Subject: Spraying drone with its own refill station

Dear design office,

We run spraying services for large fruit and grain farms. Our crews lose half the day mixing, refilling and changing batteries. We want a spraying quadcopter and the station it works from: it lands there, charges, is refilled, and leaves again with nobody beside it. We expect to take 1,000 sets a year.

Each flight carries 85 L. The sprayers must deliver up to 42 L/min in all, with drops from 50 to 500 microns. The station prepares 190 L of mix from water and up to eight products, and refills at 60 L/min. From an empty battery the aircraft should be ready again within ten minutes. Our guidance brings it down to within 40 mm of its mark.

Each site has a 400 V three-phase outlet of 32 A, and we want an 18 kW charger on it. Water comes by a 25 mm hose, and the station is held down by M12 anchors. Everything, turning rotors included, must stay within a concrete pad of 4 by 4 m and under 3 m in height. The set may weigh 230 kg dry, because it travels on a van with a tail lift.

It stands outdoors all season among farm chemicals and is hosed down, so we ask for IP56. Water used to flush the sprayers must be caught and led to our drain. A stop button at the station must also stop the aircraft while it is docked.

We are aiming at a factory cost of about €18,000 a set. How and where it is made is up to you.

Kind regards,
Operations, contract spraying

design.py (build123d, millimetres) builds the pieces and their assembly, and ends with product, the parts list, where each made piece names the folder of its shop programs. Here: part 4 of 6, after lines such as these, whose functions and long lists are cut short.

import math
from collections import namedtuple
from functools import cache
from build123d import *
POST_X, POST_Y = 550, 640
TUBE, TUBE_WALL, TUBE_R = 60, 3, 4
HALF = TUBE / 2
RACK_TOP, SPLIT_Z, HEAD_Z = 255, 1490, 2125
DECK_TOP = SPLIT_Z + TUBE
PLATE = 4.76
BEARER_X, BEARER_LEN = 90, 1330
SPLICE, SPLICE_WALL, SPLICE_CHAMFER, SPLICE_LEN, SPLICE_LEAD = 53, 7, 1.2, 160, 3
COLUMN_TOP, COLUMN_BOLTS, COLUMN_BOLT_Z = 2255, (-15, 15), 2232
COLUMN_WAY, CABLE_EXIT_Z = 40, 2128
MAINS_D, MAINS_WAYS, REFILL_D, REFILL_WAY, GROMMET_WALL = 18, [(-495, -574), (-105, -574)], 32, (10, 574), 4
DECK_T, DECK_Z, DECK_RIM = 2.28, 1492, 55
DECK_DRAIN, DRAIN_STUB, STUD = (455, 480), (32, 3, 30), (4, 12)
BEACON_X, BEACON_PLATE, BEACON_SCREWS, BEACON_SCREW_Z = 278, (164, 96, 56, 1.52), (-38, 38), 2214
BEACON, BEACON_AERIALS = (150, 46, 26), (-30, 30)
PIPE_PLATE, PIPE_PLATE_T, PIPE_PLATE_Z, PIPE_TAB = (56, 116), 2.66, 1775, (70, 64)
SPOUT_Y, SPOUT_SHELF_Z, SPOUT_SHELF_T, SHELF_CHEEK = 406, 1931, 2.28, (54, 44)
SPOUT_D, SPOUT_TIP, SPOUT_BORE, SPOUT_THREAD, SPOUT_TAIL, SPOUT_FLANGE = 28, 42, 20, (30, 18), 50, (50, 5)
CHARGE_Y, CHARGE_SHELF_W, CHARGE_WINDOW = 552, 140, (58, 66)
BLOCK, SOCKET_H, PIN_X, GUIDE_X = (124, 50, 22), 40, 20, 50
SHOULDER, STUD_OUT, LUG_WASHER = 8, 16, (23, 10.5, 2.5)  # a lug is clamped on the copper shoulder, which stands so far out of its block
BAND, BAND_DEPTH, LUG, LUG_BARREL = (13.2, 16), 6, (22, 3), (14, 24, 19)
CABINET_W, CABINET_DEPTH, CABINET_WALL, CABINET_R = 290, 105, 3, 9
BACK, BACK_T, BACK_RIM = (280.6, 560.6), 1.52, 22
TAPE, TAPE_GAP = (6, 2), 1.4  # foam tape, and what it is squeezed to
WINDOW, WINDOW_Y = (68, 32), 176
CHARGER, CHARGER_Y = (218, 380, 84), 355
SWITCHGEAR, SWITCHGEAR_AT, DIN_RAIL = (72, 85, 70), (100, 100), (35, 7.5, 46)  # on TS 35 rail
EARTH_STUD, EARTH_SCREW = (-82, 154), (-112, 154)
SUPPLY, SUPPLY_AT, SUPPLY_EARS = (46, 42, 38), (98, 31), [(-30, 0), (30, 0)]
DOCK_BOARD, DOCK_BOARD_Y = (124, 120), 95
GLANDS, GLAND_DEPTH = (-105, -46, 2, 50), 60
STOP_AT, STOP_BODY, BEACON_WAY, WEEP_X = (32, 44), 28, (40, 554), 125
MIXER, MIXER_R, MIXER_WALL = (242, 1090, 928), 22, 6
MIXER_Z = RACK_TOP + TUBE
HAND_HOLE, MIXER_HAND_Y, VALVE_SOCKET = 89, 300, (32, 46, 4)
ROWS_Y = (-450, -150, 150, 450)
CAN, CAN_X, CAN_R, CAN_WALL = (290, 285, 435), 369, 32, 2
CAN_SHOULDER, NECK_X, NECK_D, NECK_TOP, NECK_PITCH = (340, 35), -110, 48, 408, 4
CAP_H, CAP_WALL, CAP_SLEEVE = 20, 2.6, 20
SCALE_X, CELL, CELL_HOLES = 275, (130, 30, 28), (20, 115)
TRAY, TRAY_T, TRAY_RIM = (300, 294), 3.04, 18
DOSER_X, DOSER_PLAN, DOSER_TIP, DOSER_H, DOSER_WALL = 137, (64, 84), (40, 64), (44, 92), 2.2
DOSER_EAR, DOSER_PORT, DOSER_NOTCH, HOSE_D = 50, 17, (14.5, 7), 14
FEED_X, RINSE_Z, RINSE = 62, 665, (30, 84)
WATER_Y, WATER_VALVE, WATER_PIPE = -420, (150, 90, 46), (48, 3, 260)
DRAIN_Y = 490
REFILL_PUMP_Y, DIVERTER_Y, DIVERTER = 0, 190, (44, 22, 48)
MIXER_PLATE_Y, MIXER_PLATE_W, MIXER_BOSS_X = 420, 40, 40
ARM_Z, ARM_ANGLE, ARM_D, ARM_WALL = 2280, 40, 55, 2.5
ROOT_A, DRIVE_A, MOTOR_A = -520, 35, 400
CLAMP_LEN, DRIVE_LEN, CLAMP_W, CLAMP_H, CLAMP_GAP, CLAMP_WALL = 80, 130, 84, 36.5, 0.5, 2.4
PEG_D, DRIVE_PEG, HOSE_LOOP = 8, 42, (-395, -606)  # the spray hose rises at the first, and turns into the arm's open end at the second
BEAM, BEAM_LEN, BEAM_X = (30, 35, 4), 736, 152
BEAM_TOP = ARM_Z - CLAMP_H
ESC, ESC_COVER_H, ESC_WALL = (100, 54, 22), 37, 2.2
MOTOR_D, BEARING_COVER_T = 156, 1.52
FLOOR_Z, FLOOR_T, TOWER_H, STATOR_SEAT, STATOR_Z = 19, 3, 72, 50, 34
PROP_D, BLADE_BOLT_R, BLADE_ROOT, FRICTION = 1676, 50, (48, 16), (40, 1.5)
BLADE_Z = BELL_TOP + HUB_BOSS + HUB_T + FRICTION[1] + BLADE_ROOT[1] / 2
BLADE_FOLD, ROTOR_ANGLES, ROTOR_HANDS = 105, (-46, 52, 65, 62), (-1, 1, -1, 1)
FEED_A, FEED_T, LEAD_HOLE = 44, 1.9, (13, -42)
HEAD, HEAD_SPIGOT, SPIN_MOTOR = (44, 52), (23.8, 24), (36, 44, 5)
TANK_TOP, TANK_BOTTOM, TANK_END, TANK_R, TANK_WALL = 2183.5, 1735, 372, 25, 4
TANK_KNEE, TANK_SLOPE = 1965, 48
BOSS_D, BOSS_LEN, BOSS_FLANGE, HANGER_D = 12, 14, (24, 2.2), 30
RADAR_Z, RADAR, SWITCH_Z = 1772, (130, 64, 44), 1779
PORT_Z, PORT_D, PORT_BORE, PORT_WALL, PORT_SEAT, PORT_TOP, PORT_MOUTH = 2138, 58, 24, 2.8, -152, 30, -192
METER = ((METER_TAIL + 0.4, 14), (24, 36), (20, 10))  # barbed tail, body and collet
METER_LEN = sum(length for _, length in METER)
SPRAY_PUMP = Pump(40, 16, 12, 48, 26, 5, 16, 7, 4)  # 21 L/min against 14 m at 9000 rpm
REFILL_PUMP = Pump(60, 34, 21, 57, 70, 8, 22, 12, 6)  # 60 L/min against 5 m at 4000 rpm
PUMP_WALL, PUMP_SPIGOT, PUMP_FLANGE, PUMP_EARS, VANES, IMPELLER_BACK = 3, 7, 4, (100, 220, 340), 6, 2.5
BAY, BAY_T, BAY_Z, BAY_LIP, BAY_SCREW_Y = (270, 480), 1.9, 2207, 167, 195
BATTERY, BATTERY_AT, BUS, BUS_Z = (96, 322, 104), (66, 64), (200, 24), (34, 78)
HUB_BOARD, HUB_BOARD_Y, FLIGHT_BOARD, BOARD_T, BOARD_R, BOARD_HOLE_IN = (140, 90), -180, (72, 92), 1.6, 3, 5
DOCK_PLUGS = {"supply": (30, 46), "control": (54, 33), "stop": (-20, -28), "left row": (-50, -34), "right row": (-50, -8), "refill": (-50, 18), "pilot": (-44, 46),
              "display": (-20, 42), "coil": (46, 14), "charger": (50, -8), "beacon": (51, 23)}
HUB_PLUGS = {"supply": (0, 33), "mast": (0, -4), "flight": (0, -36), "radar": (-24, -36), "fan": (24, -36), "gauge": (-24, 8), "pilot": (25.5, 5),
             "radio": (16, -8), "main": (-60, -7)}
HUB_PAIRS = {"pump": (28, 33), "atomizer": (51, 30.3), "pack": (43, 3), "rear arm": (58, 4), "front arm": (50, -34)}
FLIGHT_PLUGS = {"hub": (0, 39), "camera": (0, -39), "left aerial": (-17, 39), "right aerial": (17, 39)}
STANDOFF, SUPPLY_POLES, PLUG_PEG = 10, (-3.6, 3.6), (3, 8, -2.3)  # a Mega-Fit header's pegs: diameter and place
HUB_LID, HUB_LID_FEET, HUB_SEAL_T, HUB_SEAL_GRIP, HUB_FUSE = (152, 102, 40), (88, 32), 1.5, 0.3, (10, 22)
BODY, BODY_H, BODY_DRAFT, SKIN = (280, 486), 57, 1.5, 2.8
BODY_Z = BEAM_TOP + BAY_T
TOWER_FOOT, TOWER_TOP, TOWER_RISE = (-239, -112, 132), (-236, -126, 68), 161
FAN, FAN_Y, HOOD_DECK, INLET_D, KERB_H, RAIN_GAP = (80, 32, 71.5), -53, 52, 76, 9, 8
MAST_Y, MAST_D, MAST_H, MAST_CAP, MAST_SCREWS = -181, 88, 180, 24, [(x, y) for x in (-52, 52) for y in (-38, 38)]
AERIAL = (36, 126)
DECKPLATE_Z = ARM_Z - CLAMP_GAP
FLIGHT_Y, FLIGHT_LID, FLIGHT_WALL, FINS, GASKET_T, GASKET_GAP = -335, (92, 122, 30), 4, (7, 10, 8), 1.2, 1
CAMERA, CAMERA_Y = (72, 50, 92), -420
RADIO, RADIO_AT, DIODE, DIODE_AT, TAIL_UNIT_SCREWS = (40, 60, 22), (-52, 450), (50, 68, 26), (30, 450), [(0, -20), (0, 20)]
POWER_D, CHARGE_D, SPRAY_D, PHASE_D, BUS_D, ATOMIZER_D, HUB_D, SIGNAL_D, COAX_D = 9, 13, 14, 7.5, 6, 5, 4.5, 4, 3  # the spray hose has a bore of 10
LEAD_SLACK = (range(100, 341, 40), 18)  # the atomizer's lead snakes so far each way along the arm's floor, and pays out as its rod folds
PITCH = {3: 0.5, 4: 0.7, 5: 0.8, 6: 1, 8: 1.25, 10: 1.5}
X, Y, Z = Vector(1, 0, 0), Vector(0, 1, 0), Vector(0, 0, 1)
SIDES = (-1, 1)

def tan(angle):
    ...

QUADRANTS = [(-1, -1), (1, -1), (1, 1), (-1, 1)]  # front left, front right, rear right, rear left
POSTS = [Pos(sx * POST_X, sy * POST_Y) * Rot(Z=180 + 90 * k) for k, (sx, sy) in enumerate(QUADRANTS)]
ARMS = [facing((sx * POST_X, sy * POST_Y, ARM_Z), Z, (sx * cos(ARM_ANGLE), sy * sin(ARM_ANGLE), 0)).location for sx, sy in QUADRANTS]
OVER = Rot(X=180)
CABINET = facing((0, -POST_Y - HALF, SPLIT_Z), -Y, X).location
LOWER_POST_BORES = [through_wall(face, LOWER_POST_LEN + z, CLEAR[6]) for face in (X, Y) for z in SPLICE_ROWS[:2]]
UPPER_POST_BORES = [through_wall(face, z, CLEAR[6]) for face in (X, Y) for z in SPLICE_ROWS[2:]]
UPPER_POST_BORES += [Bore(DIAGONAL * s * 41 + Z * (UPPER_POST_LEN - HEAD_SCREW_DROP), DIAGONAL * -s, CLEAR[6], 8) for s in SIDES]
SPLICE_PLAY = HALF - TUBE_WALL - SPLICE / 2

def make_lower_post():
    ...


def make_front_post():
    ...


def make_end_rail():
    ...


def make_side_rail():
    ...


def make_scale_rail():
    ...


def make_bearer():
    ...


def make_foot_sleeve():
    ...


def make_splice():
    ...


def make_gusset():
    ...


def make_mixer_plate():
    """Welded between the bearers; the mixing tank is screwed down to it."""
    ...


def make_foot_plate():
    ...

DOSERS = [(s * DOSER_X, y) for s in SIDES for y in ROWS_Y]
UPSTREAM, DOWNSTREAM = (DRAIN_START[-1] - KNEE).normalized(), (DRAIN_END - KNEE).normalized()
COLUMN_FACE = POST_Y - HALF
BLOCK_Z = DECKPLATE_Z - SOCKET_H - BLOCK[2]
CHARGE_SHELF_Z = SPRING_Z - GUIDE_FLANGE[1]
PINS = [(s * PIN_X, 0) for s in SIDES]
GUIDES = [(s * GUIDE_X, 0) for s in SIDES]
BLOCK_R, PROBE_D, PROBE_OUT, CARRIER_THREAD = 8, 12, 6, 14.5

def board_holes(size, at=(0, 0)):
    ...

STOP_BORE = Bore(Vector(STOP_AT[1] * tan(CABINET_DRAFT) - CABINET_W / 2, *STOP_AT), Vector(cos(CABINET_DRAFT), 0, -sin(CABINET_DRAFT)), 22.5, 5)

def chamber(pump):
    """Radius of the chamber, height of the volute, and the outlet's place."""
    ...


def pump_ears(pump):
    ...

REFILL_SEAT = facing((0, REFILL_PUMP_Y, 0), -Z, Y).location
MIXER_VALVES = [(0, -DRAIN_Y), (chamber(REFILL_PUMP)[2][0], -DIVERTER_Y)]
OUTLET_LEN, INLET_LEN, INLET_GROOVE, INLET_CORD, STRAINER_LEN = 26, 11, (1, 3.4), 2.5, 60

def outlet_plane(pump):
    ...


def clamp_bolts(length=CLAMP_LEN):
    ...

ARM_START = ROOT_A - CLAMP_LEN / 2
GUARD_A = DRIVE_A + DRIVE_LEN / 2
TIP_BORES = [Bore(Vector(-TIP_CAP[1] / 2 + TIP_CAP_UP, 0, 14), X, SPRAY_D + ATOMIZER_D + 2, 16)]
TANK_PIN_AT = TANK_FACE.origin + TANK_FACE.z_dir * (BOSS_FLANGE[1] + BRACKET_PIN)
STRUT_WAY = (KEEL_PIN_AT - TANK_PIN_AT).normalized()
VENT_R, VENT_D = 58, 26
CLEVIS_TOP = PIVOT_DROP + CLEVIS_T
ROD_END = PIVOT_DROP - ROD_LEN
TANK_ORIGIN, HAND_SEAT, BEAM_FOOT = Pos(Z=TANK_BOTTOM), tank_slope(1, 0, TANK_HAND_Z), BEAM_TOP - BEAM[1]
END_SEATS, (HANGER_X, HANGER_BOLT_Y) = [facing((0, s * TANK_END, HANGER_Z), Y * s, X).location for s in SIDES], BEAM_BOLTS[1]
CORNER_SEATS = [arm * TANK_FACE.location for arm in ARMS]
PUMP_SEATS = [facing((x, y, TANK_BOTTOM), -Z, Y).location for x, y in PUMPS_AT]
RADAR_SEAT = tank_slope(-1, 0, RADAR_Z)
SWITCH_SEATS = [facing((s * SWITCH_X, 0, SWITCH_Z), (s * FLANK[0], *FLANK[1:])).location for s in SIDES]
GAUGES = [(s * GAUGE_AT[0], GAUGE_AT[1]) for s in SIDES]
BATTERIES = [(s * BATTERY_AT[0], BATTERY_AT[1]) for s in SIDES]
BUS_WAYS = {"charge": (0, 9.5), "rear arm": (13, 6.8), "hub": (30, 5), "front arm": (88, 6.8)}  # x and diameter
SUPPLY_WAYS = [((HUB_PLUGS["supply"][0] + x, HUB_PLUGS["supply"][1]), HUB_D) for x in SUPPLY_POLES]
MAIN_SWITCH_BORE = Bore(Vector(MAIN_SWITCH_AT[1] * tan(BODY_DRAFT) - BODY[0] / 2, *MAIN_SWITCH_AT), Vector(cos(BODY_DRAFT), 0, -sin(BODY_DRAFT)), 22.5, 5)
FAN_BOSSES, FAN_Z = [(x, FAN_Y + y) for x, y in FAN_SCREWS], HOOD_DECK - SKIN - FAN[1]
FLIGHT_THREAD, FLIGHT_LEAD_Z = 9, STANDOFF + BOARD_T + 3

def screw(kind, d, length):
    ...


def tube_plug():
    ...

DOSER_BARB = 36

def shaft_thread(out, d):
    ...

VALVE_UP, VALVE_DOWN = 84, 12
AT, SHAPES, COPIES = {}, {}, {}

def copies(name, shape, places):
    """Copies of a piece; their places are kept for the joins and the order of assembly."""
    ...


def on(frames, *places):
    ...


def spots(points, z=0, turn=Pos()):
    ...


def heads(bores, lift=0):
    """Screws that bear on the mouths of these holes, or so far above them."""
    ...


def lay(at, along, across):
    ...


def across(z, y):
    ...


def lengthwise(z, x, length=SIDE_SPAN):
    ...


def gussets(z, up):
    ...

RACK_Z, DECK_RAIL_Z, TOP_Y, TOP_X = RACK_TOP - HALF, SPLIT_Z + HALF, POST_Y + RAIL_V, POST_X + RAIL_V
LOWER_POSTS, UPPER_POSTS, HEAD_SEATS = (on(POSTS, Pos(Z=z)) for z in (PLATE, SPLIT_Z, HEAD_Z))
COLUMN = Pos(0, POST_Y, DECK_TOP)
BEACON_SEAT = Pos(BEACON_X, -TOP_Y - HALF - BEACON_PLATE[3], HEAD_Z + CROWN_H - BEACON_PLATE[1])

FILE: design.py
PIPE_BRACKETS = [lay((s * POST_X, COLUMN_FACE, PIPE_PLATE_Z), -Y, X * s) for s in (1, -1)]
SPOUT_SHELF, CHARGE_SHELF = (lay((0, COLUMN_FACE, z), Z, -Y) for z in (SPOUT_SHELF_Z, CHARGE_SHELF_Z))
SPOUT = Pos(0, SPOUT_Y, SPOUT_SHELF.position.Z)
CONTACTS = Pos(0, CHARGE_Y, BLOCK_Z + BLOCK[2])
BACK_FACE = CABINET * Pos(Z=BACK_T)
SWITCHES = [BACK_FACE * Pos(s * SWITCHGEAR_AT[0], SWITCHGEAR_AT[1]) for s in SIDES]
GUIDE_SEATS = spots([(x, CHARGE_Y) for x, _ in GUIDES], CHARGE_SHELF_Z)
STUD_ENDS = on([CONTACTS], *spots(PINS, -BLOCK[2] - SHOULDER, OVER * Rot(Z=90)), *spots(PINS, SOCKET_H + SHOULDER, Rot(Z=-90)))
MIXER_SEAT = Pos(Z=MIXER_Z)
MIXER_FLOOR = MIXER_SEAT * OVER
DIVERTER_SEAT = MIXER_FLOOR * Pos(*MIXER_VALVES[1])
DIVERTER_TAILS = [DIVERTER_SEAT * lay((0, s * DIVERTER[2], DIVERTER[1]), Y * s, X) for s in (1, -1)]
SCALE_RAILS = [lengthwise(RACK_Z, s * SCALE_X) for s in SIDES]
SCALES = [Rot(Z=90 - 90 * s) * Pos(0, s * y, RACK_TOP) for s in SIDES for y in ROWS_Y]
CANS = on(SCALES, Pos(CAN_X, 0, CELL[2] + TRAY_T))
UNDER_DECK = spots(DOSERS, DECK_Z, OVER)
PUMPS = {"Spray": (SPRAY_PUMP, on(PUMP_SEATS, Pos(Z=BOSS_FLANGE[1]))), "Refill": (REFILL_PUMP, [MIXER_SEAT * REFILL_SEAT * Pos(Z=BOSS_FLANGE[1])])}

ROOTS, DRIVES, TIPS = (on(ARMS, Pos(a, 0)) for a in (ROOT_A, DRIVE_A, MOTOR_A))
MOTORS = on(TIPS, Pos(Z=CLAMP_H + BEARING_COVER_T))
ROTORS = [Pos(motor.position) * Rot(Z=angle) for motor, angle in zip(MOTORS, ROTOR_ANGLES)]
BLADES = on(ROTORS, *[Rot(Z=a) * Pos(BLADE_BOLT_R, 0, BLADE_Z) for a in (0, 180)])
KEELS = on(DRIVES, Pos(Z=-CLAMP_H) * OVER)
EYES = on(ARMS, lay(TANK_PIN_AT, STRUT_WAY, Y))
SIDE_BEAMS = [lay((s * BEAM_X, s * BEAM_LEN / 2, BEAM_TOP - BEAM[1] / 2), Y * -s, X * s) for s in SIDES]
BRACKETS = on(CORNER_SEATS, Pos(Z=BOSS_FLANGE[1]))
PIVOTS = on(TIPS[2:], Pos(Z=-CLAMP_H - CLEVIS_TOP))
SPIN_HEADS = on(PIVOTS, Pos(Z=ROD_END - FEED_T))
SPIN_FACES = on(SPIN_HEADS, Pos(Z=-HEAD[1]))
CROSSBEAMS = [Pos(Z=ARM_Z) * Rot(Z=a) * Rot(Y=180) for a in (180, 0)]
PORT = Pos(0, SPOUT_Y, PORT_Z) * Rot(Z=90)
BAY_FLOOR, BODY_SEAT, DECKPLATE = (Pos(Z=z) for z in (BAY_Z, BODY_Z, DECKPLATE_Z))
PLATE_TOP, LID_SEAT, MAST = DECKPLATE * Pos(Z=PLATE), BODY_SEAT * Pos(Z=BODY_H), BODY_SEAT * Pos(0, MAST_Y, TOWER_RISE)
BUS_BARS = [lay((0, BATTERY_AT[1] - BATTERY[1] / 2, BAY_Z + BAY_T + z), -Y, X) for z in BUS_Z]
BOARD_SEATS = {"Dock": (DOCK_BOARD, CABINET * Pos(0, DOCK_BOARD_Y)), "Hub": (HUB_BOARD, BAY_FLOOR * Pos(0, HUB_BOARD_Y)), "Flight": (FLIGHT_BOARD, DECKPLATE * Pos(0, FLIGHT_Y))}

HUB_LID_SEAT, FLIGHT_SEAT = BAY_FLOOR * Pos(0, HUB_BOARD_Y, BAY_T + TAPE_GAP), PLATE_TOP * Pos(0, FLIGHT_Y, GASKET_GAP)
HANGERS = [lay((sx * HANGER_X, sy * (TANK_END + BOSS_FLANGE[1]), BEAM_FOOT), Z, Y * sy) for sx, sy in QUADRANTS]
TERMINALS = on(BUS_BARS, *spots([(x, 0) for x, _ in BATTERIES], PLATE))
SIDEWAYS = Rot(X=90)


def in_pumps(kind, z, turn=Pos()):
    """Places at a height over the rim of each volute of a kind."""
    pump, seats_ = PUMPS[kind]
    return on(seats_, Pos(Z=chamber(pump)[1] + z) * turn)


def outlets(kind):
    """The ends of the pumps' hose tails."""
    pump, seats_ = PUMPS[kind]
    return on(seats_, outlet_plane(pump).offset(chamber(pump)[0] + OUTLET_LEN).location)


def inlet_rings(kind):
    return on(PUMPS[kind][1], Pos(Z=-BOSS_FLANGE[1] - INLET_GROOVE[0] - INLET_GROOVE[1] / 2))


def pump_screws(kind):
    pump, seats_ = PUMPS[kind]
    return on(seats_, *spots(pump_ears(pump), chamber(pump)[1] + PUMP_FLANGE + 3))


def board_spots(z):
    return [seat * spot for size, seat in BOARD_SEATS.values() for spot in spots(board_holes(size), z)]


def root_bolts(long, z, turn=Pos()):
    """Two of each root clamp's four bolts run on through the side beam."""
    picked = [p for k, p in enumerate(clamp_bolts()) if (k % 2 == 0) == long]
    return [root * Pos(x, sx * sy * y, z) * turn for root, (sx, sy) in zip(ROOTS, QUADRANTS) for x, y in picked]


def beam_nuts():
    """The outer one of each pair also holds a tank hanger."""
    return [place * Pos(Z=PLATE * (k % 2)) for k, place in enumerate(root_bolts(True, -CLAMP_H - BEAM[1], OVER))]


# ================================================================ Cables and hoses
RUBBER, PLUS, PALE = "black rubber", "#b3202a plastic", "#e6dfc8 plastic"
EARTH = "#8fae2b plastic"


def cable(d, points, body="dock", finish=RUBBER, ends_on=None):
    """Straight runs between points, with bends of 3.3 diameters. ends_on: the body that takes the last point."""
    path = [Vector(p) for p in points]
    ways = [(b - a).normalized() for a, b in zip(path, path[1:])]
    turns = [a.get_angle(b) for a, b in zip(ways, ways[1:])]
    wanted = [0, *(max(3.3 * d * tan(turn / 2), 1.5 * d) for turn in turns), 0]
    room = [min(1, (b - a).length / (u + v or 1)) for a, b, u, v in zip(path, path[1:], wanted, wanted[1:])]
    stations = [(path[0], ways[0])]
    for k, corner in enumerate(path[1:-1]):
        lead = wanted[k + 1] * min(room[k], room[k + 1])
        stations += [(corner - ways[k] * lead, ways[k]), (corner + ways[k + 1] * lead, ways[k + 1])]
    stations.append((path[-1], ways[-1]))
    through = [[body, at, way] for (at, way), (ahead, _) in zip(stations, stations[1:]) if (ahead - at).length > 1]
    return {"d": d, "finish": finish, "through": through + [[ends_on or body, *stations[-1]]]}


def within(frame, *points):
    return [(frame * Pos(Vector(p))).position for p in points]


def out_of(tail, *beyond):
    return within(tail, *[(0, 0, z) for z in beyond])


def motor_end(kind, k, beyond):
    """Where a lead comes to the back of a pump's motor."""
    length = PUMPS[kind][0].motor_len
    return within(in_pumps(kind, PUMP_FLANGE)[k], (0, 0, length + beyond), (0, 0, length))


def dock_hoses():
    barb, cap = DECK_Z - DOSER_H[1] - DOSER_BARB, CANS[0].position.Z + NECK_TOP + CAP_SLEEVE
    hoses = []
    for s in SIDES:
        for y in ROWS_Y:
            x, neck = s * DOSER_X, s * (CAN_X + NECK_X)
            hoses.append(cable(HOSE_D, [(x, y - DOSER_PORT, barb), (x, y - DOSER_PORT, 905), (neck, y, cap + 62), (neck, y, CANS[0].position.Z + 16)]))
            hoses.append(cable(HOSE_D, [(u, y + DOSER_PORT, barb - drop) for u, drop in ((x, 0), (x, 28), (s * FEED_X, 74), (s * FEED_X, 170))]))
        x, y = s * DECK_DRAIN[0], DECK_DRAIN[1]
        hoses.append(cable(26, [(x, y, DECK_Z - 8), (x, y, 1410), (s * 478, 668, 1335), (s * POST_X, 702, 1240), (s * POST_X, 702, 40)]))
    valve = DECK_Z - WATER_VALVE[2] / 2
    ground = [(x, y, 16) for x, y in ((1893, -626), (1577, 210), (1057, 713), (537, 942), (-26, 800), (-26, 574))]
    hoses.append(cable(32, [*ground, (-26, 574, valve), (-26, WATER_Y + WATER_VALVE[1] / 2, valve)], finish=PALE))
    hoses.append(cable(REFILL_D, out_of(outlets("Refill")[0], 0) + out_of(DIVERTER_TAILS[0], 0), finish=PALE))
    under = [*out_of(DIVERTER_TAILS[1], 0, 45), (41, 405, 268), (41, REFILL_WAY[1], 268), (41, REFILL_WAY[1], 500), (*REFILL_WAY, 800)]
    foot = SPOUT.position.Z - SPOUT_TAIL
    return hoses + [cable(REFILL_D, [*under, (*REFILL_WAY, DECK_TOP + 60), (0, SPOUT_Y, foot - 80), (0, SPOUT_Y, foot)], finish=PALE)]


def from_plug(name, x, depth):
    """From a socket of the dock board, out through the harness gland."""
    u, v = DOCK_PLUGS[name]
    return within(CABINET, (u, DOCK_BOARD_Y + v, STANDOFF + BOARD_T), (GLANDS[1] + x, DOCK_BOARD_Y + v, GLAND_DEPTH + depth), (GLANDS[1] + x, -55, GLAND_DEPTH + depth))


def up_the_column(x, y, z, over=0):
    return [(x, POST_Y + y, z), (x, POST_Y + y, CABLE_EXIT_Z + over)]


def dock_cables():
    gland, hung = CABINET.position.Y - GLAND_DEPTH, SPLIT_Z - 55
    # The mains cable rises behind the front left post, crosses the deck, and drops in a drip loop to its gland
    (rise, drop), beside, behind = MAINS_WAYS, -POST_X - HALF - MAINS_D / 2 - 1, HALF + MAINS_D / 2 - POST_Y
    ground = [(-832, -1391, MAINS_D / 2), (-695, -908, MAINS_D / 2), (-645, -700, 14), (beside, -566, 14), (beside, -566, 320), (-POST_X, behind, 430), (-POST_X, behind, 1375)]
    mains = [(*rise, 1450), (*rise, DECK_TOP + 2), (*drop, DECK_TOP + 2), (*drop, 1400), (GLANDS[0], gland, 1400), (GLANDS[0], gland, SPLIT_Z + SWITCHGEAR_AT[1] - SWITCHGEAR[1] / 2)]
    cables = [cable(MAINS_D, ground + mains)]
    for s, x, stud in zip(SIDES, GLANDS[2:], STUD_ENDS):
        lug, = within(stud, (LUG_BARREL[2], 0, LUG_BARREL[1]))
        run = [(x, gland, SPLIT_Z + CHARGER_Y - CHARGER[1] / 2), (x, gland, hung - 15), (58 + s * 8, -500, hung - 15), (58 + s * 8, 520, hung - 15), *up_the_column(s * 8, 6, hung - 15)]
        cables.append(cable(CHARGE_D, run + [(lug.X, lug.Y, CABLE_EXIT_Z), lug], ends_on="charge connector"))
    run = [(-50, -500, hung), (-50, 520, hung), (0, 605, hung), *up_the_column(0, -9, hung, 11), (0, CHARGE_Y, CABLE_EXIT_Z + 11), (0, CHARGE_Y, BLOCK_Z - PROBE_OUT)]
    cables.append(cable(SIGNAL_D, from_plug("pilot", 3, 5) + run, ends_on="charge connector"))
    front, back = WATER_Y - WATER_VALVE[1] / 2, WATER_Y + WATER_VALVE[1] / 2
    cables.append(cable(BUS_D + 2, from_plug("refill", -4, 3) + [(-50, -580, hung), (-50, -510, 1470), (-50, front, 1470)]))
    motor, drain = motor_end("Refill", 0, 40), MIXER_Z - 170
    cables.append(cable(BUS_D + 2, [(-50, back, 1486), (-50, 574, 1486), (-50, 574, motor[0].Z), *motor]))
    x, r, z = DIVERTER_SEAT.position.X, DIVERTER[0] / 2 + 3, drain + 80
    cables.append(cable(SIGNAL_D, [(0, REFILL_PUMP_Y + REFILL_PUMP.motor_d / 2, z), (0, 70, z), (x, 120, z), (x, DIVERTER_Y - r, z)]))
    cables.append(cable(SIGNAL_D, [(x, DIVERTER_Y + r, z), (x, 260, z), (0, 360, z), (0, 420, drain), (0, DRAIN_Y - 30, drain)]))
    reach, z, low = DOSER_TIP[1] / 2 - 6, DECK_Z - BUS_D / 2, RACK_TOP + 13
    for s, name, offset in zip(SIDES, ("left row", "right row"), ((-2, -5), (4.5, -2))):
        x, cell = s * DOSER_X + DOSER_NOTCH[0], s * (SCALE_X - 12)
        cables.append(cable(BUS_D, from_plug(name, *offset) + [(x, -620, hung), (x, -550, z), (x, ROWS_Y[0] - reach, z)]))
        for a, b in zip(ROWS_Y, ROWS_Y[1:]):
            cables += [cable(BUS_D, [(x, a + reach, z), (x, b - reach, z)]), cable(SIGNAL_D, [(cell, a + CELL[1] / 2, low), (cell, b - CELL[1] / 2, low)])]
        down = [(x, 560, z), (s * 100, 552, 1300), (s * 100, 552, MIXER_Z + 25), (s * 150, 552, MIXER_Z + 25), (s * 190, 552, low), (cell, 552, low)]
        cables.append(cable(SIGNAL_D, [(x, ROWS_Y[-1] + reach, z), *down, (cell, ROWS_Y[-1] + CELL[1] / 2, low)]))
    (u, v), (x, y), depth, beacon_z = DOCK_PLUGS["beacon"], BEACON_WAY, 26, BEACON_SEAT.position.Z + 20
    inside = [(u, DOCK_BOARD_Y + v, STANDOFF + BOARD_T), (u, DOCK_BOARD_Y + v, depth), (u, 150, depth), (WEEP_X, 150, depth), (WEEP_X, y, depth), (x, y, depth), (x, y, -22)]
    lead = [*within(CABINET, *inside), (x, -648, beacon_z), (x, -700, beacon_z), (BEACON_X - BEACON[0] / 2, -700, beacon_z)]
    return cables + [cable(SIGNAL_D, lead, finish=WHITE_PLASTIC)]


def cabinet_wires():
    def plug(name, z):
        x, y = DOCK_PLUGS[name]
        return [(x, DOCK_BOARD_Y + y, STANDOFF + BOARD_T), (x, DOCK_BOARD_Y + y, z)]
    (x, y), charger = SWITCHGEAR_AT, CHARGER_Y - CHARGER[1] / 2
    inner, button = x - SWITCHGEAR[0] / 2, STOP_BORE.at.X + STOP_BODY
    wires = [(12, [(-inner, y - 10, 44), (inner, y - 10, 44)]), (12, [(x - 8, y + SWITCHGEAR[1] / 2, 44), (x - 8, charger, 44)]),
             (7, [*plug("supply", 40), (DOCK_PLUGS["supply"][0], charger, 40)]), (SIGNAL_D, [*plug("coil", 32), (inner, DOCK_BOARD_Y + DOCK_PLUGS["coil"][1], 32)]),
             (SIGNAL_D, [*plug("display", CABINET_DEPTH - 7), (DOCK_PLUGS["display"][0], WINDOW_Y - WINDOW[1] / 2 - 8, CABINET_DEPTH - 7)]),
             (5, [*plug("stop", STOP_AT[1]), (DOCK_PLUGS["stop"][0], *STOP_AT), (button, *STOP_AT)]), (SIGNAL_D, [*plug("charger", 36), (DOCK_PLUGS["charger"][0], charger, 36)])]
    # The control supply is fed from the breaker, ahead of the contactor
    (u, v), side = SUPPLY_AT, SUPPLY_AT[0] - SUPPLY[0] / 2
    wires += [(5, [(-inner, y - 32, 48), (10, y - 32, 48), (40, v - 10, 22), (side, v - 10, 22)]), (SIGNAL_D, [*plug("control", 29), (DOCK_PLUGS["control"][0], v + 10, 29), (side, v + 10, 29)])]
    (u, v), low, high = EARTH_STUD, BACK_T + 2.5, CABINET_DEPTH - 15
    earths = [[(GLANDS[0], 30, GLAND_DEPTH), (u, 30, high), (u, v - 8, high), (u, v - 8, low)], [(u - 6, v, low), (EARTH_SCREW[0] + 5, v, low)], [(u, v + 6, low), (u, charger, low)]]
    return [cable(d, within(CABINET, *points)) for d, points in wires] + [cable(5, within(CABINET, *points), finish=EARTH) for points in earths]


BUS_FACE, BUS_LEVELS = BUS_BARS[0].position.Y, [bar.position.Z for bar in BUS_BARS]
BUS_GAP, BAY_END = sum(BUS_LEVELS) / 2, BAY[1] / 2
COAX_Z, THIN_Z, THICK_Z = BUS_GAP - 7, BUS_GAP - 1.5, BUS_GAP + 5.5  # the layers of leads that pass between the bus bars


def from_hub(at, z, side=1):
    x, y = side * at[0], HUB_BOARD_Y + at[1]
    return [(x, y, BAY_Z + STANDOFF + BOARD_T), (x, y, z)]


def between_batteries(at, x, z, side=1):
    """From a socket of the hub board, between the bus bars, and aft."""
    return from_hub(at, z, side) + [(side * x, BUS_FACE - 18, z), (side * x, BAY_END + 6, z)]


def arm_cables():
    cables, esc = [], CLAMP_H + ESC_COVER_H - ESC_WALL - ESC[2]
    for k, (arm, (sx, sy)) in enumerate(zip(ARMS, QUADRANTS)):
        def along(*points):
            return within(arm, *[(a, sx * sy * y, z) for a, y, z in points])

        def up_the_arm(y, z, a, way):
            return along((ARM_START - 22, y, z), (DRIVE_A - 110, y, z), (DRIVE_A - 50, way, z), (DRIVE_A + a, way, z), (DRIVE_A + a, way, esc))
        for bar, z, way, finish in zip(BUS_LEVELS, (-7, 2.5), (-5, 5), (RUBBER, PLUS)):
            rear, front = (sx * BUS_WAYS[name][0] for name in ("rear arm", "front arm"))
            aft = [(rear, BUS_FACE, bar), (rear, 130, bar), (sx * 12, BAY_END + 16, ARM_Z + z - 8)]
            forward = [(front, BUS_FACE - PLATE, bar), (front, BUS_FACE - 45, bar), (sx * 90, 30 - BAY_END, ARM_Z + z)]
            cables.append(cable(POWER_D, (aft if sy > 0 else forward) + up_the_arm(13, z, -3, way), "aircraft", finish))
        start = between_batteries(HUB_PAIRS["rear arm"], 15, THIN_Z, sx) if sy > 0 else from_hub(HUB_PAIRS["front arm"], ARM_Z - 10, sx)
        cables.append(cable(SIGNAL_D, start + up_the_arm(13, 10, 7.5, 0), "aircraft"))
        lead, vent, stator_z = esc + PHASE_D / 2, MOTOR_A - VENT_R + 3, CLAMP_H + BEARING_COVER_T + STATOR_Z - 2
        for y, guard in ((-7.7, -15.5), (0, -8), (7.7, 8)):
            run = [(DRIVE_A + ESC[0] / 2, guard, lead), (GUARD_A + 12, guard, lead), (GUARD_A + 58, guard, 31.5), (vent - 36, guard, 31.5), (vent, y, 31.5), (vent, y, stator_z)]
            cables.append(cable(PHASE_D, within(arm, *run), "aircraft"))
        if sy > 0:
            rod, pivot, tip = f"{'right' if sx > 0 else 'left'} spray rod", -CLAMP_H - CLEVIS_TOP, MOTOR_A + CLAMP_LEN / 2 + TIP_BORES[0].at.Z
            valve, (up, back), low = pivot + ROD_END + VALVE_UP, HOSE_LOOP, TANK_TOP + SPRAY_D / 2 + 2 - ARM_Z
            hose = along((up, 0, -190), (up, 0, low), (back, 0, low), (back, -6, 2), (ROOT_A + 70, -17, 4), (MOTOR_A - 110, -17, 4), (MOTOR_A - 30, -6, 15),
                         (tip + 2, 0, 15), (tip + 2, 0, -47), (MOTOR_A + FEED_A, 0, valve + 12), (MOTOR_A + FEED_A, 0, valve))
            rise = out_of(outlets("Spray")[sx > 0], METER_LEN, METER_LEN + 30) + [(sx * 120, TANK_END + 14, TANK_KNEE - 12), (sx * 150, TANK_END + 16, 2030)]
            cables.append(cable(SPRAY_D, rise + hose, "aircraft", ends_on=rod))
            down = [(MOTOR_A + 24, 0, pivot - 18), (MOTOR_A + 24, 0, pivot + LEAD_HOLE[1] + 8.5), (MOTOR_A + 7, 0, pivot + LEAD_HOLE[1] - 5.5), (MOTOR_A + 7, 0, pivot + ROD_END - FEED_T - HEAD[1] + SPIN_MOTOR[1])]
            slack = [(a, LEAD_SLACK[1] * (-1) ** n, -14) for n, a in enumerate(LEAD_SLACK[0])]
            lead_in = along((ARM_START - 22, 10, -15), (DRIVE_A, 10, -15), *slack, (MOTOR_A - 20, -10, -15), (tip - 7.5, 0, -9), (tip - 7.5, 0, -48), (MOTOR_A + 38, 10, -62), *down)
            cables.append(cable(ATOMIZER_D, between_batteries(HUB_PAIRS["atomizer"], 15, THICK_Z, sx) + lead_in, "aircraft", ends_on=rod))
    return cables


def aircraft_cables():
    top, lying, cables = ARM_Z + 12, TANK_TOP + 4, []

    def lead(d, points, finish=RUBBER):
        cables.append(cable(d, points, "aircraft", finish))

    def flight(name, *ahead):
        x, y = FLIGHT_PLUGS[name]
        return [(x, FLIGHT_Y + y + reach, DECKPLATE_Z + FLIGHT_LEAD_Z) for reach in (0, *ahead)]
    hub_x, bar_face, (minus, plus) = BUS_WAYS["hub"][0], BUS_FACE - PLATE, BUS_LEVELS
    lead(HUB_D, from_hub(SUPPLY_WAYS[0][0], BUS_GAP + 2) + [(-hub_x, bar_face - 26, BUS_GAP + 2), (-hub_x, bar_face - 14, minus), (-hub_x, bar_face, minus)])
    lead(HUB_D, from_hub(SUPPLY_WAYS[1][0], plus - 28) + [(hub_x, bar_face - HUB_FUSE[1] - reach, plus) for reach in (32, 0)], PLUS)
    for k, (s, bar, finish) in enumerate(zip(SIDES, BUS_LEVELS, (RUBBER, PLUS))):
        lug, = within(STUD_ENDS[2 + k], (LUG_BARREL[2] - 5 + LUG_BARREL[1], 0, LUG_BARREL[0] / 2))
        diode = [(lug.X, DIODE_AT[1] + end * DIODE[1] / 2, lug.Z) for end in SIDES]
        lead(CHARGE_D, [(0, BUS_FACE, bar), (0, 90, bar), (0, 200, ARM_Z - 6 + 12 * s), (s * 9, BAY_END + 4, top - 6), (lug.X, 285, lug.Z), diode[0] if s > 0 else lug], finish)
        if s > 0:
            lead(CHARGE_D, [diode[1], lug], finish)
        roof = [(s * 20, 280, lying), (s * 26, 336, lying), (s * 100, TANK_END + 5, lying)]
        slope = [(s * 100, TANK_END + 5, TANK_KNEE - 4), (s * 178, 262, 1852), (s * 218, 40, 1822)]
        seat, motor = SWITCH_SEATS[k], in_pumps("Spray", PUMP_FLANGE + 14)[k].position + X * s * SPRAY_PUMP.motor_d / 2
        lead(BUS_D, between_batteries(HUB_PAIRS["pump"], 9.5, THICK_Z, s) + [*roof, *slope, *within(seat, (0, 0, 48), (0, 0, 26))])
        lead(BUS_D, [seat.position + Plane(seat).z_dir * 19 + Y * 17, (s * 140, 52, 1745), (s * 100, motor.Y, motor.Z), motor])
        mast = ROOTS[3 - k].position + Z * (CLAMP_H + 14)
        run = [(s * 9, 4 - BAY_END, COAX_Z), (s * 9, 140, COAX_Z), (s * 14, 200, top), (s * 14, BAY_END - 4, top - 2), (s * 70, 256, top - 2)]
        lead(COAX_D, flight(f"{'right' if s > 0 else 'left'} aerial", 31) + run + [(mast.X - s * 52, mast.Y - 20, mast.Z), mast - X * s * (AERIAL[0] / 2)])
        lead(SIGNAL_D, from_hub(HUB_PAIRS["pack"], THIN_Z, s) + [(s * HUB_PAIRS["pack"][0], BUS_FACE, THIN_Z)])
    lead(SIGNAL_D, from_hub(HUB_PLUGS["flight"], top - 3) + [(0, -248, top - 3), *flight("hub", 31)[::-1]])
    lead(SIGNAL_D, flight("camera", CAMERA_Y - FLIGHT_Y - FLIGHT_PLUGS["camera"][1]) + [(0, CAMERA_Y, DECKPLATE_Z)])
    lead(BUS_D, from_hub(HUB_PLUGS["mast"], MAST.position.Z))
    lead(SIGNAL_D, from_hub(HUB_PLUGS["fan"], THIN_Z) + [(-4, BUS_FACE - 18, THIN_Z), (-4, FAN_Y, THIN_Z), (-4, FAN_Y, LID_SEAT.position.Z + FAN_Z)])
    switch, = within(BODY_SEAT, MAIN_SWITCH_BORE.at + MAIN_SWITCH_BORE.along * STOP_BODY)
    lead(SIGNAL_D, from_hub(HUB_PLUGS["main"], switch.Z) + [switch + X * 14, switch])
    x = HUB_PLUGS["radar"][0]
    front = [(x, -BAY_END - 10, THIN_Z), (x, -290, lying), (x, -TANK_END - 4, lying), (x, -TANK_END - 4, TANK_KNEE - 2)]
    lead(SIGNAL_D, from_hub(HUB_PLUGS["radar"], THIN_Z) + front + within(RADAR_SEAT, (80, 0, 6), (RADAR[1] / 2, 0, 12)))
    # The gauge passes its bus on to the two flow meters
    (x, y), (tail, body, _) = GAUGES[0], METER
    lead(SIGNAL_D, between_batteries(HUB_PLUGS["gauge"], -9.5, THIN_Z) + [(x, y - 44, lying + 10), (x, y - 22, lying + 10)])
    left, right = (out_of(outlet, tail[1] + body[1] / 2)[0] for outlet in outlets("Spray"))
    down = [(x, y + 22, lying + 10), (x, TANK_END + 4, lying + 10), (x - 18, TANK_END + 4, TANK_KNEE - 2), (x - 18, left.Y, left.Z + 22), (x, left.Y, left.Z)]
    lead(SIGNAL_D, [*down, left - X * body[0] / 2])
    lead(SIGNAL_D, [left + X * body[0] / 2, right - X * body[0] / 2])
    pad = DECKPLATE_Z + PROBE_OUT
    lead(SIGNAL_D, between_batteries(HUB_PLUGS["pilot"], 9.5, THIN_Z)[:-1] + [(9.5, 150, THIN_Z), (0, 285, top), (0, 400, pad + 16), (0, CHARGE_Y, pad + 16), (0, CHARGE_Y, pad)])
    x, y = RADIO_AT[0] + 10, RADIO_AT[1] - RADIO[1] / 2
    lead(SIGNAL_D, between_batteries(HUB_PLUGS["radio"], 4, THIN_Z)[:-1] + [(4, 150, THIN_Z), (-8, 262, top), (x, 330, top + 10), (x, y, top + 10)])
    return cables


# ================================================================ The product
AL6063, AL6061, AL5052, A380 = "aluminium 6063-T6", "aluminium 6061-T6", "aluminium 5052-H32", "aluminium A380"
NYLON, ACETAL = "PA6-GF30", "acetal (POM)"
CARBON = "carbon fibre epoxy"
WHITE, WHITE_PLASTIC, TANK_WHITE, RED = "#ebe8e2 paint", "#ebe8e2 plastic", "#f1f0e8 plastic", "#d8232f plastic"
BLACK, BLACK_METAL, STEEL = "#262628 plastic", "#2c2d30 paint", "stainless steel"


def made(folder, material, finish, **more):
    return {"folder": folder, "material": material, "finish": finish, **more}


def standard(name, **more):
    """Fasteners are A2 stainless, as they stand in rain and spray. On the aircraft, each screw in a metal thread has a locking patch."""
    stainless = name.startswith(("ISO", "TAPPING"))
    return {"bought": name, **({"finish": STEEL, "material": "stainless steel 304"} if stainless else {}), **more}


def high_tensile(name):
    """Class 10.9, zinc flake coated."""
    return {"bought": name, "finish": "zinc steel", "material": "alloy steel 42CrMo4"}


def bought(name, finish, grams, threads=(), **more):
    return {"bought": name, "finish": finish, "grams": grams, **({"threads": threads} if threads else {}), **more}


def thread(male, d, pitch, start, end):
    return {"male": male, "d": d, "pitch": pitch, "from": start, "to": end}


def tapped(points, d=5, depth=12):
    return [thread(False, d, PITCH[d], (x, y, 0), (x, y, depth)) for x, y in points]


def boss_thread():
    return [thread(False, 5, PITCH[5], (0, 0, BOSS_FLANGE[1]), (0, 0, -BOSS_LEN))]


def valve_thread(male):
    return [thread(male, 25, 1.5, (0, 0, VALVE_SOCKET[2]), (0, 0, -MIXER_WALL))]


def end_thread(out, d):
    return [thread(True, d, PITCH[d], *[(0, 0, z) for z in shaft_thread(out, d)])]


def each(*names, part=slice(None)):
    return [f"{name}-{k + 1}" for name in names for k in range(len(AT[name]))[part]]


def share(k, of, *names):
    """The copies that belong to the k-th of so many equal units."""
    return [copy for name in names for copy in each(name, part=slice(k * len(AT[name]) // of, (k + 1) * len(AT[name]) // of))]


@cache
def extent(copy):
    return COPIES[copy].bounding_box(optimal=False)


def meeting(how, first, second, gap=0.3):
    """A join for each pair of these copies whose boxes touch."""
    def touch(a, b):
        return all(low - gap <= high for p, q in ((a, b), (b, a)) for low, high in zip(extent(p).min, extent(q).max))
    return [[a, b, how] for a in first for b in second if touch(a, b)]


def paired(how, first, second):
    """Joins the copies of the first list, in equal shares, to those of the second."""
    return [[a, second[k * len(second) // len(first)], how] for k, a in enumerate(first)]


def place_of(copy):
    name, _, number = copy.rpartition("-")
    return AT[name][int(number) - 1]


def put(names, way=Z, travel=100, frame=None, **more):
    """Steps that bring copies in along a direction of their own, or of a frame."""
    steps = {}
    for copy in names:
        heading = Plane(frame or place_of(copy)).from_local_coords(way) - (frame or place_of(copy)).position
        steps.setdefault(tuple(round(v, 5) for v in heading), []).append(copy)
    return [{"put": group, "from": heading, "travel": travel, **more} for heading, group in steps.items()]


def drive_in(names):
    """Screws and nuts come along their own axis."""
    length = max(-SHAPES[names[0].rpartition("-")[0]].bounding_box().min.Z, 12)
    return put(names, Z, round(length) + 3)


def aside(name, steps, way=Z, travel=100, frame=Pos()):
    """A group that is built on the bench, and then put in."""
    heading = Plane(frame).from_local_coords(way) - frame.position
    return [{"group": name, "steps": steps}, {"put": [f"@{name}"], "from": heading, "travel": travel}]


def first(copy):
    return [{"put": [copy]}]


def hinge(name, on_body, place, axis=Z, **more):
    return {"name": name, "type": "hinge", "on": on_body, "moves": name, "at": place.position, "axis": Plane(place).from_local_coords(axis) - place.position, **more}


CORNER_NAMES = ("front left", "front right", "rear right", "rear left")
WORLD = Pos()


def pump_steps(kind, k, seat):
    def own(*names):
        return share(k, len(PUMPS[kind][1]), *(f"{kind} {name}" for name in names))
    head = first(*own("seal plate")) + put(own("shaft seal"), -Z, 12, seat) + put(own("plate ring"), -Z, 12, seat)
    head += put(own("motor", "motor shaft"), Z, 40, seat) + put(own("impeller"), -Z, 25, seat) + drive_in(own("impeller nut"))
    steps = put(own("socket"), Z, STRAINER_LEN + 5, seat) + put(own("inlet ring"), Z, 10, seat) + put(own("volute"), Z, 20, seat) + aside(f"{kind} pump head {k + 1}", head, Z, 50, seat)
    return steps + drive_in(own("pump screw")) + put(own("outlet cuff"), Z, 30)


def board_steps(name, k):
    return put(share(k, 3, "Standoff"), -Z, 15) + put(each(name), Z, 15) + drive_in(share(k, 3, "Board screw"))


def stand_steps():
    steps = put(each("Foot plate")) + put(each("Lower post")) + put(each("Foot sleeve"), Z, SPLIT_Z)
    steps += put(share(0, 3, "End rail") + share(1, 3, "End rail"), -Z, 80, WORLD) + put(share(0, 2, "Side rail") + each("Scale rail"), -Z, 80, WORLD)
    steps += put(each("Bearer"), Z, 80, WORLD) + put(each("Mixer plate"), Z, 20) + put(each("Gusset", part=slice(24)), Z, 70)
    steps += put(each("Tube plug", part=slice(4)), Z, 15) + put(each("Splice")) + drive_in(share(0, 2, "Splice screw"))
    steps += put(each("Tube sleeve", part=slice(16)), Z, TUBE) + put(each("Load cell")) + drive_in(each("Cell screw")) + put(each("Scale tray")) + drive_in(each("Tray screw"))
    mixer = first("Mixing tank-1") + put(each("Mixer tie"), Z, MIXER[0]) + put(each("Mixer boss", "Rinse coupling", "Mixer hand hole", "Valve socket"), Z, 20)
    mixer += put(each("Drain valve", "Diverter valve"), Z, 20) + pump_steps("Refill", 0, PUMPS["Refill"][1][0])
    mixer += put(each("Hose cuff", part=slice(2)), Z, 30)
    return steps + aside("mixer", mixer, Z, 350) + drive_in(each("Mixer screw")) + put(each("Canister"), Z, 500) + put(each("Suction cap"), Z, 30)


def tower_steps():
    steps = put(each("Front post", "Rear right post", "Rear left post")) + put(["End rail-3", "Rear deck rail-1"], -Z, 80, WORLD) + put(share(1, 2, "Side rail"), -Z, 80, WORLD)
    steps += aside("deck", first("Deck-1") + put(each("Deck stud"), -Z, 20), -Z, 80) + put(each("Cabinet stay", "Coupling column")) + put(each("Gusset", part=slice(24, None)), Z, 70)
    steps += put(each("Tube plug", part=slice(4, None)), Z, 15) + put(each("Deck drain"), -Z, 40) + put(each("Mains grommet", "Hose grommet"), -Z, 10)
    steps += put(each("Dosing pump", "Water valve")) + put(each("Dosing cover"), Z, 140) + put(each("Hose clip"), Z, 30)
    steps += put(each("Stay sleeve") + each("Tube sleeve", part=slice(16, 18)), Z, TUBE) + put(each("Rail bush", "Column bush"), Z, 65)
    return steps + drive_in(each("Deck nut")) + put(each("Water pipe"), Z, 30)


def top_steps():
    def end_frame(a, rail, b):
        return first(a) + put([rail], X, 80, WORLD) + put([b], X, 80, WORLD)
    frame = end_frame("Crown-1", "Front top rail-1", "Crown-2") + aside("left top rail", first("Side top rail-1") + put(each("Weather arm"), -Z, 20), Y, 80)
    frame += put(["Side top rail-2"], Y, 80, WORLD) + aside("rear top frame", end_frame("Crown-4", "Rear top rail-1", "Crown-3"), Y, 80) + drive_in(each("Rail screw"))
    frame += put(each("Rail sleeve") + each("Tube sleeve", part=slice(18, None)), Z, TUBE)
    steps = put(each("Post plug"), Z, 150) + put(each("Post head"), Z, 200) + put(each("Head sleeve"), Z, 12) + drive_in(each("Head screw")) + aside("top frame", frame, Z, 300)
    steps += drive_in(each("Crown screw")) + put(each("Buffer"), Z, 150) + drive_in(each("Stay bolt")) + drive_in(each("Stay nut")) + put(each("Weather sensor"), X, 30)
    steps += aside("beacon", first("Beacon bracket-1") + put(each("Beacon"), Z, 110) + drive_in(each("Beacon unit screw")), -Y, 80) + drive_in(each("Beacon screw"))
    for k in range(2):
        pipe = first(f"Pipe bracket-{k + 1}") + put(share(k, 2, "Pipe web"), -X, 70) + put([f"Drain elbow-{k + 1}"], -Y, 30, WORLD)
        pipe += put([f"Drain pipe-{k + 1}"], UPSTREAM, 60) + put([f"Outfall-{k + 1}"], Z, 60)
        pipe += aside(f"clipped funnel {k + 1}", first(f"Funnel-{k + 1}") + put([f"Funnel clip-{k + 1}"], -Z, 15), Z, 30)
        steps += aside(f"funnel {k + 1}", pipe, (-Y + X * (1 - 2 * k)).normalized(), 100)
    return steps + drive_in(each("Pipe screw"))


def contact_steps(k, lug):
    return put(each(lug), Z, 20) + put(share(k, 2, "Lug washer"), Z, 20) + drive_in(share(k, 2, "Lug nut"))


def coupling_steps():
    block = first("Contact block-1") + put(each("Charge pin"), Z, 50) + put(each("Pilot contact"), Z, 35) + contact_steps(0, "Angled lug")
    spout = first("Refill spout-1") + put(each("Spout ring"), Z, 30) + put(each("Spout foam"), -Z, 60)
    steps = put(each("Spout shelf"), X, 60) + drive_in(each("Shelf screw")) + aside("spout", spout, Z, 60) + put(each("Spout washer"), Z, 55) + put(each("Spout nut"), Z, 50)
    steps += put(["Hose cuff-3"], Z, 30) + put(each("Charge shelf"), X, 20) + drive_in(each("Column bolt")) + put(each("Column nut"), Z, 30) + put(each("Guide foam"), Z, 10)
    steps += put(each("Guide bush"), Z, 30) + put(each("Float spring"), Z, 45) + aside("contact block", block, Z, 60)
    return steps + put(each("Guide washer"), Z, 10) + drive_in(each("Guide screw"))


def cabinet_steps():
    back = first("Cabinet back-1") + put(each("Earth stud", "Supply stud"), -Z, 20) + board_steps("Dock board", 0) + put(each("Charger"), Z, 30) + drive_in(each("Charger screw"))
    back += put(each("Earth terminal", "Control supply", "Rim seal", "Beacon grommet"), Z, 20) + drive_in(each("Earth nut", "Supply nut"))
    base = first("Cabinet base-1") + put(each("Seam seal"), Y, 15) + put(each("Gland"), Z, 20) + put(each("Gland nut"), Z, 20) + put(each("Stop button"), Z, 35) + put(each("Button nut"), Z, 35)
    steps = aside("cabinet", back, Z, 30, CABINET) + drive_in(each("Back screw")) + put(each("DIN rail", "Frame terminal"), Z, 20) + drive_in(each("Stay screw"))
    steps += put(each("Breaker", "Contactor"), Z, 30) + aside("cabinet base", base, Z, 120, CABINET)
    return steps + aside("cabinet cover", first("Cabinet cover-1") + put(each("Display"), -Z, 20), Z, 120, CABINET) + drive_in(each("Cabinet screw"))


def arm_steps(k):
    def own(*names):
        return share(k, 4, *names)
    lower, upper = zip(own("Bearing outer ring"), own("Bearing inner ring"))
    motor = first(*own("Motor base")) + put(upper, -Z, 80) + put(own("Bearing spacer", "Shaft spacer"), -Z, 70) + put(lower, -Z, 25) + put(own("Stator pin"), Z, 12)
    motor += put(own("Stator"), Z, 50) + put(own("Rotor shaft"), Z, 90) + put(own("Shaft washer"), Z, 10) + drive_in(own("Shaft screw")) + put(own("Retaining ring"), -Z, 10)
    motor += aside(f"bell {k + 1}", first(*own("Magnet yoke")) + put(own("Rotor bell"), Z, 15) + drive_in(own("Yoke screw")), Z, 90)
    steps = first(*own("Arm")) + put(own("Phase guard"), Z, 20) + drive_in(own("Guard screw")) + put([f"Clamp half-{k + 5}"], Z, 40) + put([f"Clamp half-{k + 9}"], Z, 40)
    steps += put(own("Tip cap"), Z, 20) + put(own("Bearing cover"), Z, 10) + aside(f"motor {k + 1}", motor, Z, 20)
    if k < 2:
        return steps + put([f"Skid-{k + 1}"], Z, 10) + put(share(k, 6, "Limiter"), Z, 10) + drive_in(share(k, 2, "Skid screw"))

    def rear(*names):
        return share(k - 2, 2, *names)
    rod = first(*rear("Spray rod")) + put(rear("Feed bracket"), -Z, 10) + put(rear("Atomizer head"), -Z, 30) + drive_in(rear("Atomizer screw")) + drive_in(rear("Atomizer nut")) + put(rear("Feed valve"), Z, 70)
    rod += put(rear("Valve nut"), Z, 20) + put(rear("Feed pipe"), -Z, 20) + put(rear("Atomizer motor", "Atomizer shaft"), -Z, 50) + put(rear("Atomizer disc"), -Z, 25) + drive_in(rear("Disc nut"))
    rod += put(rear("Pivot washer", "Rod bush"), Z, 10)
    steps += drive_in(rear("Clamp screw")) + put(rear("Rod clevis"), -Z, 10) + drive_in(rear("Clevis screw")) + put(rear("Stop pin"), Z, 45) + aside(f"atomizer {k - 1}", rod, -Z, 60)
    return steps + drive_in(rear("Pivot bolt")) + drive_in(rear("Pivot nut"))

def tank_steps():
    steps = first("Spray tank-1") + put(each("Tank boss", "Hanger boss", "Level gauge", "Breather", "Sump plug", "Level switch", "Tank hand hole"), Z, 20)
    steps += put(each("Tank bracket", "Ground radar"), Z, 10) + drive_in(each("Bracket screw"))
    for k, seat in enumerate(PUMPS["Spray"][1]):
        steps += pump_steps("Spray", k, seat)
    port = first("Refill port-1") + put(each("Refill flap"), Z, 200) + put(each("Flap pin", "Flap stop"), -Z, 60) + put(each("Port liner"), Z, 10) + put(each("Port lid"), Z, 20)
    return steps + put(each("Flow meter"), Z, 20) + aside("refill port", port, Y, 20)


def aircraft_steps():
    steps = put(each("Side beam"), Z, 20, WORLD) + put(each("Beam sleeve"), Z, BEAM[1]) + put(each("Crossbeam"), Z, 20, WORLD)
    for k in range(4):
        steps += aside(f"arm {k + 1}", arm_steps(k), Z, 40)
    steps += put(each("Clamp half", part=slice(4)), Z, 40) + drive_in(each("Root bolt")) + drive_in(each("Beam bolt")) + put(each("Tank hanger"), -Z, 25)
    steps += drive_in(each("Frame nut", part=slice(16)))
    lid = first("Flight lid-1") + put(each("Lead grommet", "Coax grommet", "Vent plug"), Z, 15)
    nose = first("Nose plate-1") + board_steps("Flight board", 2) + put(each("Flight gasket"), Z, 20) + aside("flight lid", lid, Z, 30) + drive_in(each("Lid screw"))
    nose += put(each("Pilot camera"), Z, 10) + drive_in(share(1, 2, "Sensor screw"))
    tail = first("Charge socket-1") + put(each("Charge sleeve"), Z, 70) + put(each("Contact band"), Z, 30) + put(each("Pilot pad"), Z, 55) + put(each("Tail plate"), Z, 30)
    tail += drive_in(each("Socket screw")) + contact_steps(1, "Straight lug") + put(each("Radio", "Charge diode"), Z, 10) + drive_in(each("Tail unit screw"))
    plus_bar = aside("plus bar", first("Bus bar-2") + put(each("Hub fuse"), Z, 10), Z, 10, BUS_BARS[1])  # soldered on the bench, away from the cells
    pack = put(each("Battery"), Z, 10) + put(["Bus bar-1"], Z, 10) + plus_bar + put(each("Terminal washer"), Z, 10) + drive_in(each("Terminal screw"))
    pack += put(each("Terminal cap"), Z, 10)
    bay = first("Battery tray-1") + put(each("Battery nut"), Z, 10) + board_steps("Hub board", 1) + put(each("Hub tape"), Z, 20)
    bay += aside("hub lid", first("Hub lid-1") + put(each("Hub seal"), -Z, 45), Z, 30) + drive_in(each("Hub lid screw")) + aside("batteries", pack, Z, 60)
    steps += aside("nose", nose, Z, 110) + aside("tail", tail, Z, 50) + drive_in(each("Plate bolt")) + drive_in(each("Frame nut", part=slice(16, None)))
    steps += aside("battery bay", bay + drive_in(each("Battery screw")), Z, 60) + drive_in(each("Bay screw"))
    steps += aside("nose cover", first("Nose cover-1") + put(each("Grille"), -Z, 8), Z, 60) + put(each("Tail cover"), Z, 40) + drive_in(each("Tail screw")) + drive_in(each("Nose screw"))
    steps += aside("tank", tank_steps(), -Z, 100) + drive_in(each("Hanger screw"))
    mast = first("Fuselage-1") + put(each("Sensing module"), Z, 10) + drive_in(share(0, 2, "Sensor screw")) + put(each("Radome"), Z, 200) + drive_in(share(1, 2, "Cover screw")) + put(each("Mast cap"), Z, 20)
    mast += put(each("Main switch"), Z, 35) + put(each("Switch nut"), Z, 35)
    cover = first("Battery cover-1") + put(each("Rain cap"), Z, 30) + put(each("Fan"), -Z, 55) + drive_in(each("Fan screw"))
    steps += aside("fuselage", mast, Z, 130) + drive_in(each("Fuselage screw")) + aside("battery cover", cover, Z, 30)
    steps += drive_in(share(0, 2, "Cover screw")) + put(each("Aerial"), Z, 10) + drive_in(each("Aerial screw")) + put(share(0, 2, "Drive clamp"), Z, 40) + put(share(1, 2, "Drive clamp"), Z, 40)
    steps += put(each("Lead bush"), Z, 15)
    for k in range(4):
        steps += aside(f"controller {k + 1}", first(f"Controller cover-{k + 1}") + put([f"Speed controller-{k + 1}"], Z, 40) + drive_in(share(k, 4, "Controller screw")), Z, 20)
        brace = first(f"Keel-{k + 1}") + put([f"Keel shoe-{k + 1}"], Z, 10) + put([f"Strut-{k + 1}"], -Z, 60) + put([f"Keel pin-{k + 1}"], Z, 50) + put([f"Strut eye-{k + 1}"], -Z, 70)
        steps += aside(f"strut {k + 1}", brace, -Z, 80)
    steps += put(each("Limiter", part=slice(8, None)), Z, 10) + drive_in(each("Keel screw")) + drive_in(each("Strut bolt")) + drive_in(each("Strut nut"))
    for k in range(4):
        steps += aside(f"propeller {k + 1}", propeller_steps(k), Z, 20)
    return steps + drive_in(each("Hub screw"))


def blades_of(k):
    return share(k // 2, 2, "Anticlockwise blade" if ROTOR_HANDS[k] > 0 else "Clockwise blade")


def propeller_steps(k):
    lower, upper = share(k, 4, "Blade clamp")
    washers = share(k, 4, "Friction washer")
    steps = first(lower) + put(washers[::2], Z, 15, WORLD) + put(blades_of(k), Z, 30) + put(share(k, 4, "Blade bush"), Z, 25) + put(washers[1::2], Z, 15, WORLD) + put([upper], Z, 25)
    return steps + drive_in(share(k, 4, "Blade pin")) + put(share(k, 4, "Blade washer"), Z, 10) + drive_in(share(k, 4, "Blade screw"))


if __name__ == "__main__":
    assembly = Compound(children=[
        *copies("Foot plate", make_foot_plate(), POSTS),  # Foot plate
        *copies("Foot sleeve", make_foot_sleeve(), LOWER_POSTS),  # Foot sleeve
        *copies("Lower post", make_lower_post(), LOWER_POSTS),  # Lower post
        *copies("End rail", make_end_rail(), [across(RACK_Z, -POST_Y), across(RACK_Z, POST_Y), across(DECK_RAIL_Z, -POST_Y)]),  # End rail
        *copies("Side rail", make_side_rail(), [lengthwise(z, s * POST_X) for z in (RACK_Z, DECK_RAIL_Z) for s in SIDES]),  # Side rail
        *copies("Scale rail", make_scale_rail(), SCALE_RAILS),  # Scale rail
        *copies("Bearer", make_bearer(), [lengthwise(RACK_TOP + HALF, s * BEARER_X, BEARER_LEN) for s in SIDES]),  # Bearer
        *copies("Mixer plate", make_mixer_plate(), spots([(0, s * MIXER_PLATE_Y) for s in SIDES], MIXER_Z - BOSS_FLANGE[1] - PLATE)),  # Mixer plate
        *copies("Gusset", make_gusset(), gussets(RACK_TOP, 1) + gussets(RACK_TOP - TUBE, -1) + gussets(SPLIT_Z, -1) + gussets(DECK_TOP, 1) + [COLUMN * lay(X * s * HALF, Y * -s, X * s) for s in SIDES]),  # Gusset
        *copies("Tube plug", tube_plug(), [lay((x * BEARER_X, s * BEARER_LEN / 2, RACK_TOP + HALF), Y * s, X) for x in SIDES for s in SIDES] + [Pos(0, POST_Y, COLUMN_TOP)]),  # Tube plug
        *copies("Splice", make_splice(), on(UPPER_POSTS, Pos(SPLICE_PLAY, SPLICE_PLAY, -SPLICE_LEN / 2))),  # Splice
        *copies("Splice screw", screw("ISO7380", 6, 12), on(LOWER_POSTS, *heads(LOWER_POST_BORES)) + on(UPPER_POSTS, *heads(UPPER_POST_BORES[:4]))),  # Splice screw
        *copies("Front post", make_front_post(), UPPER_POSTS[:2]),  # Front post
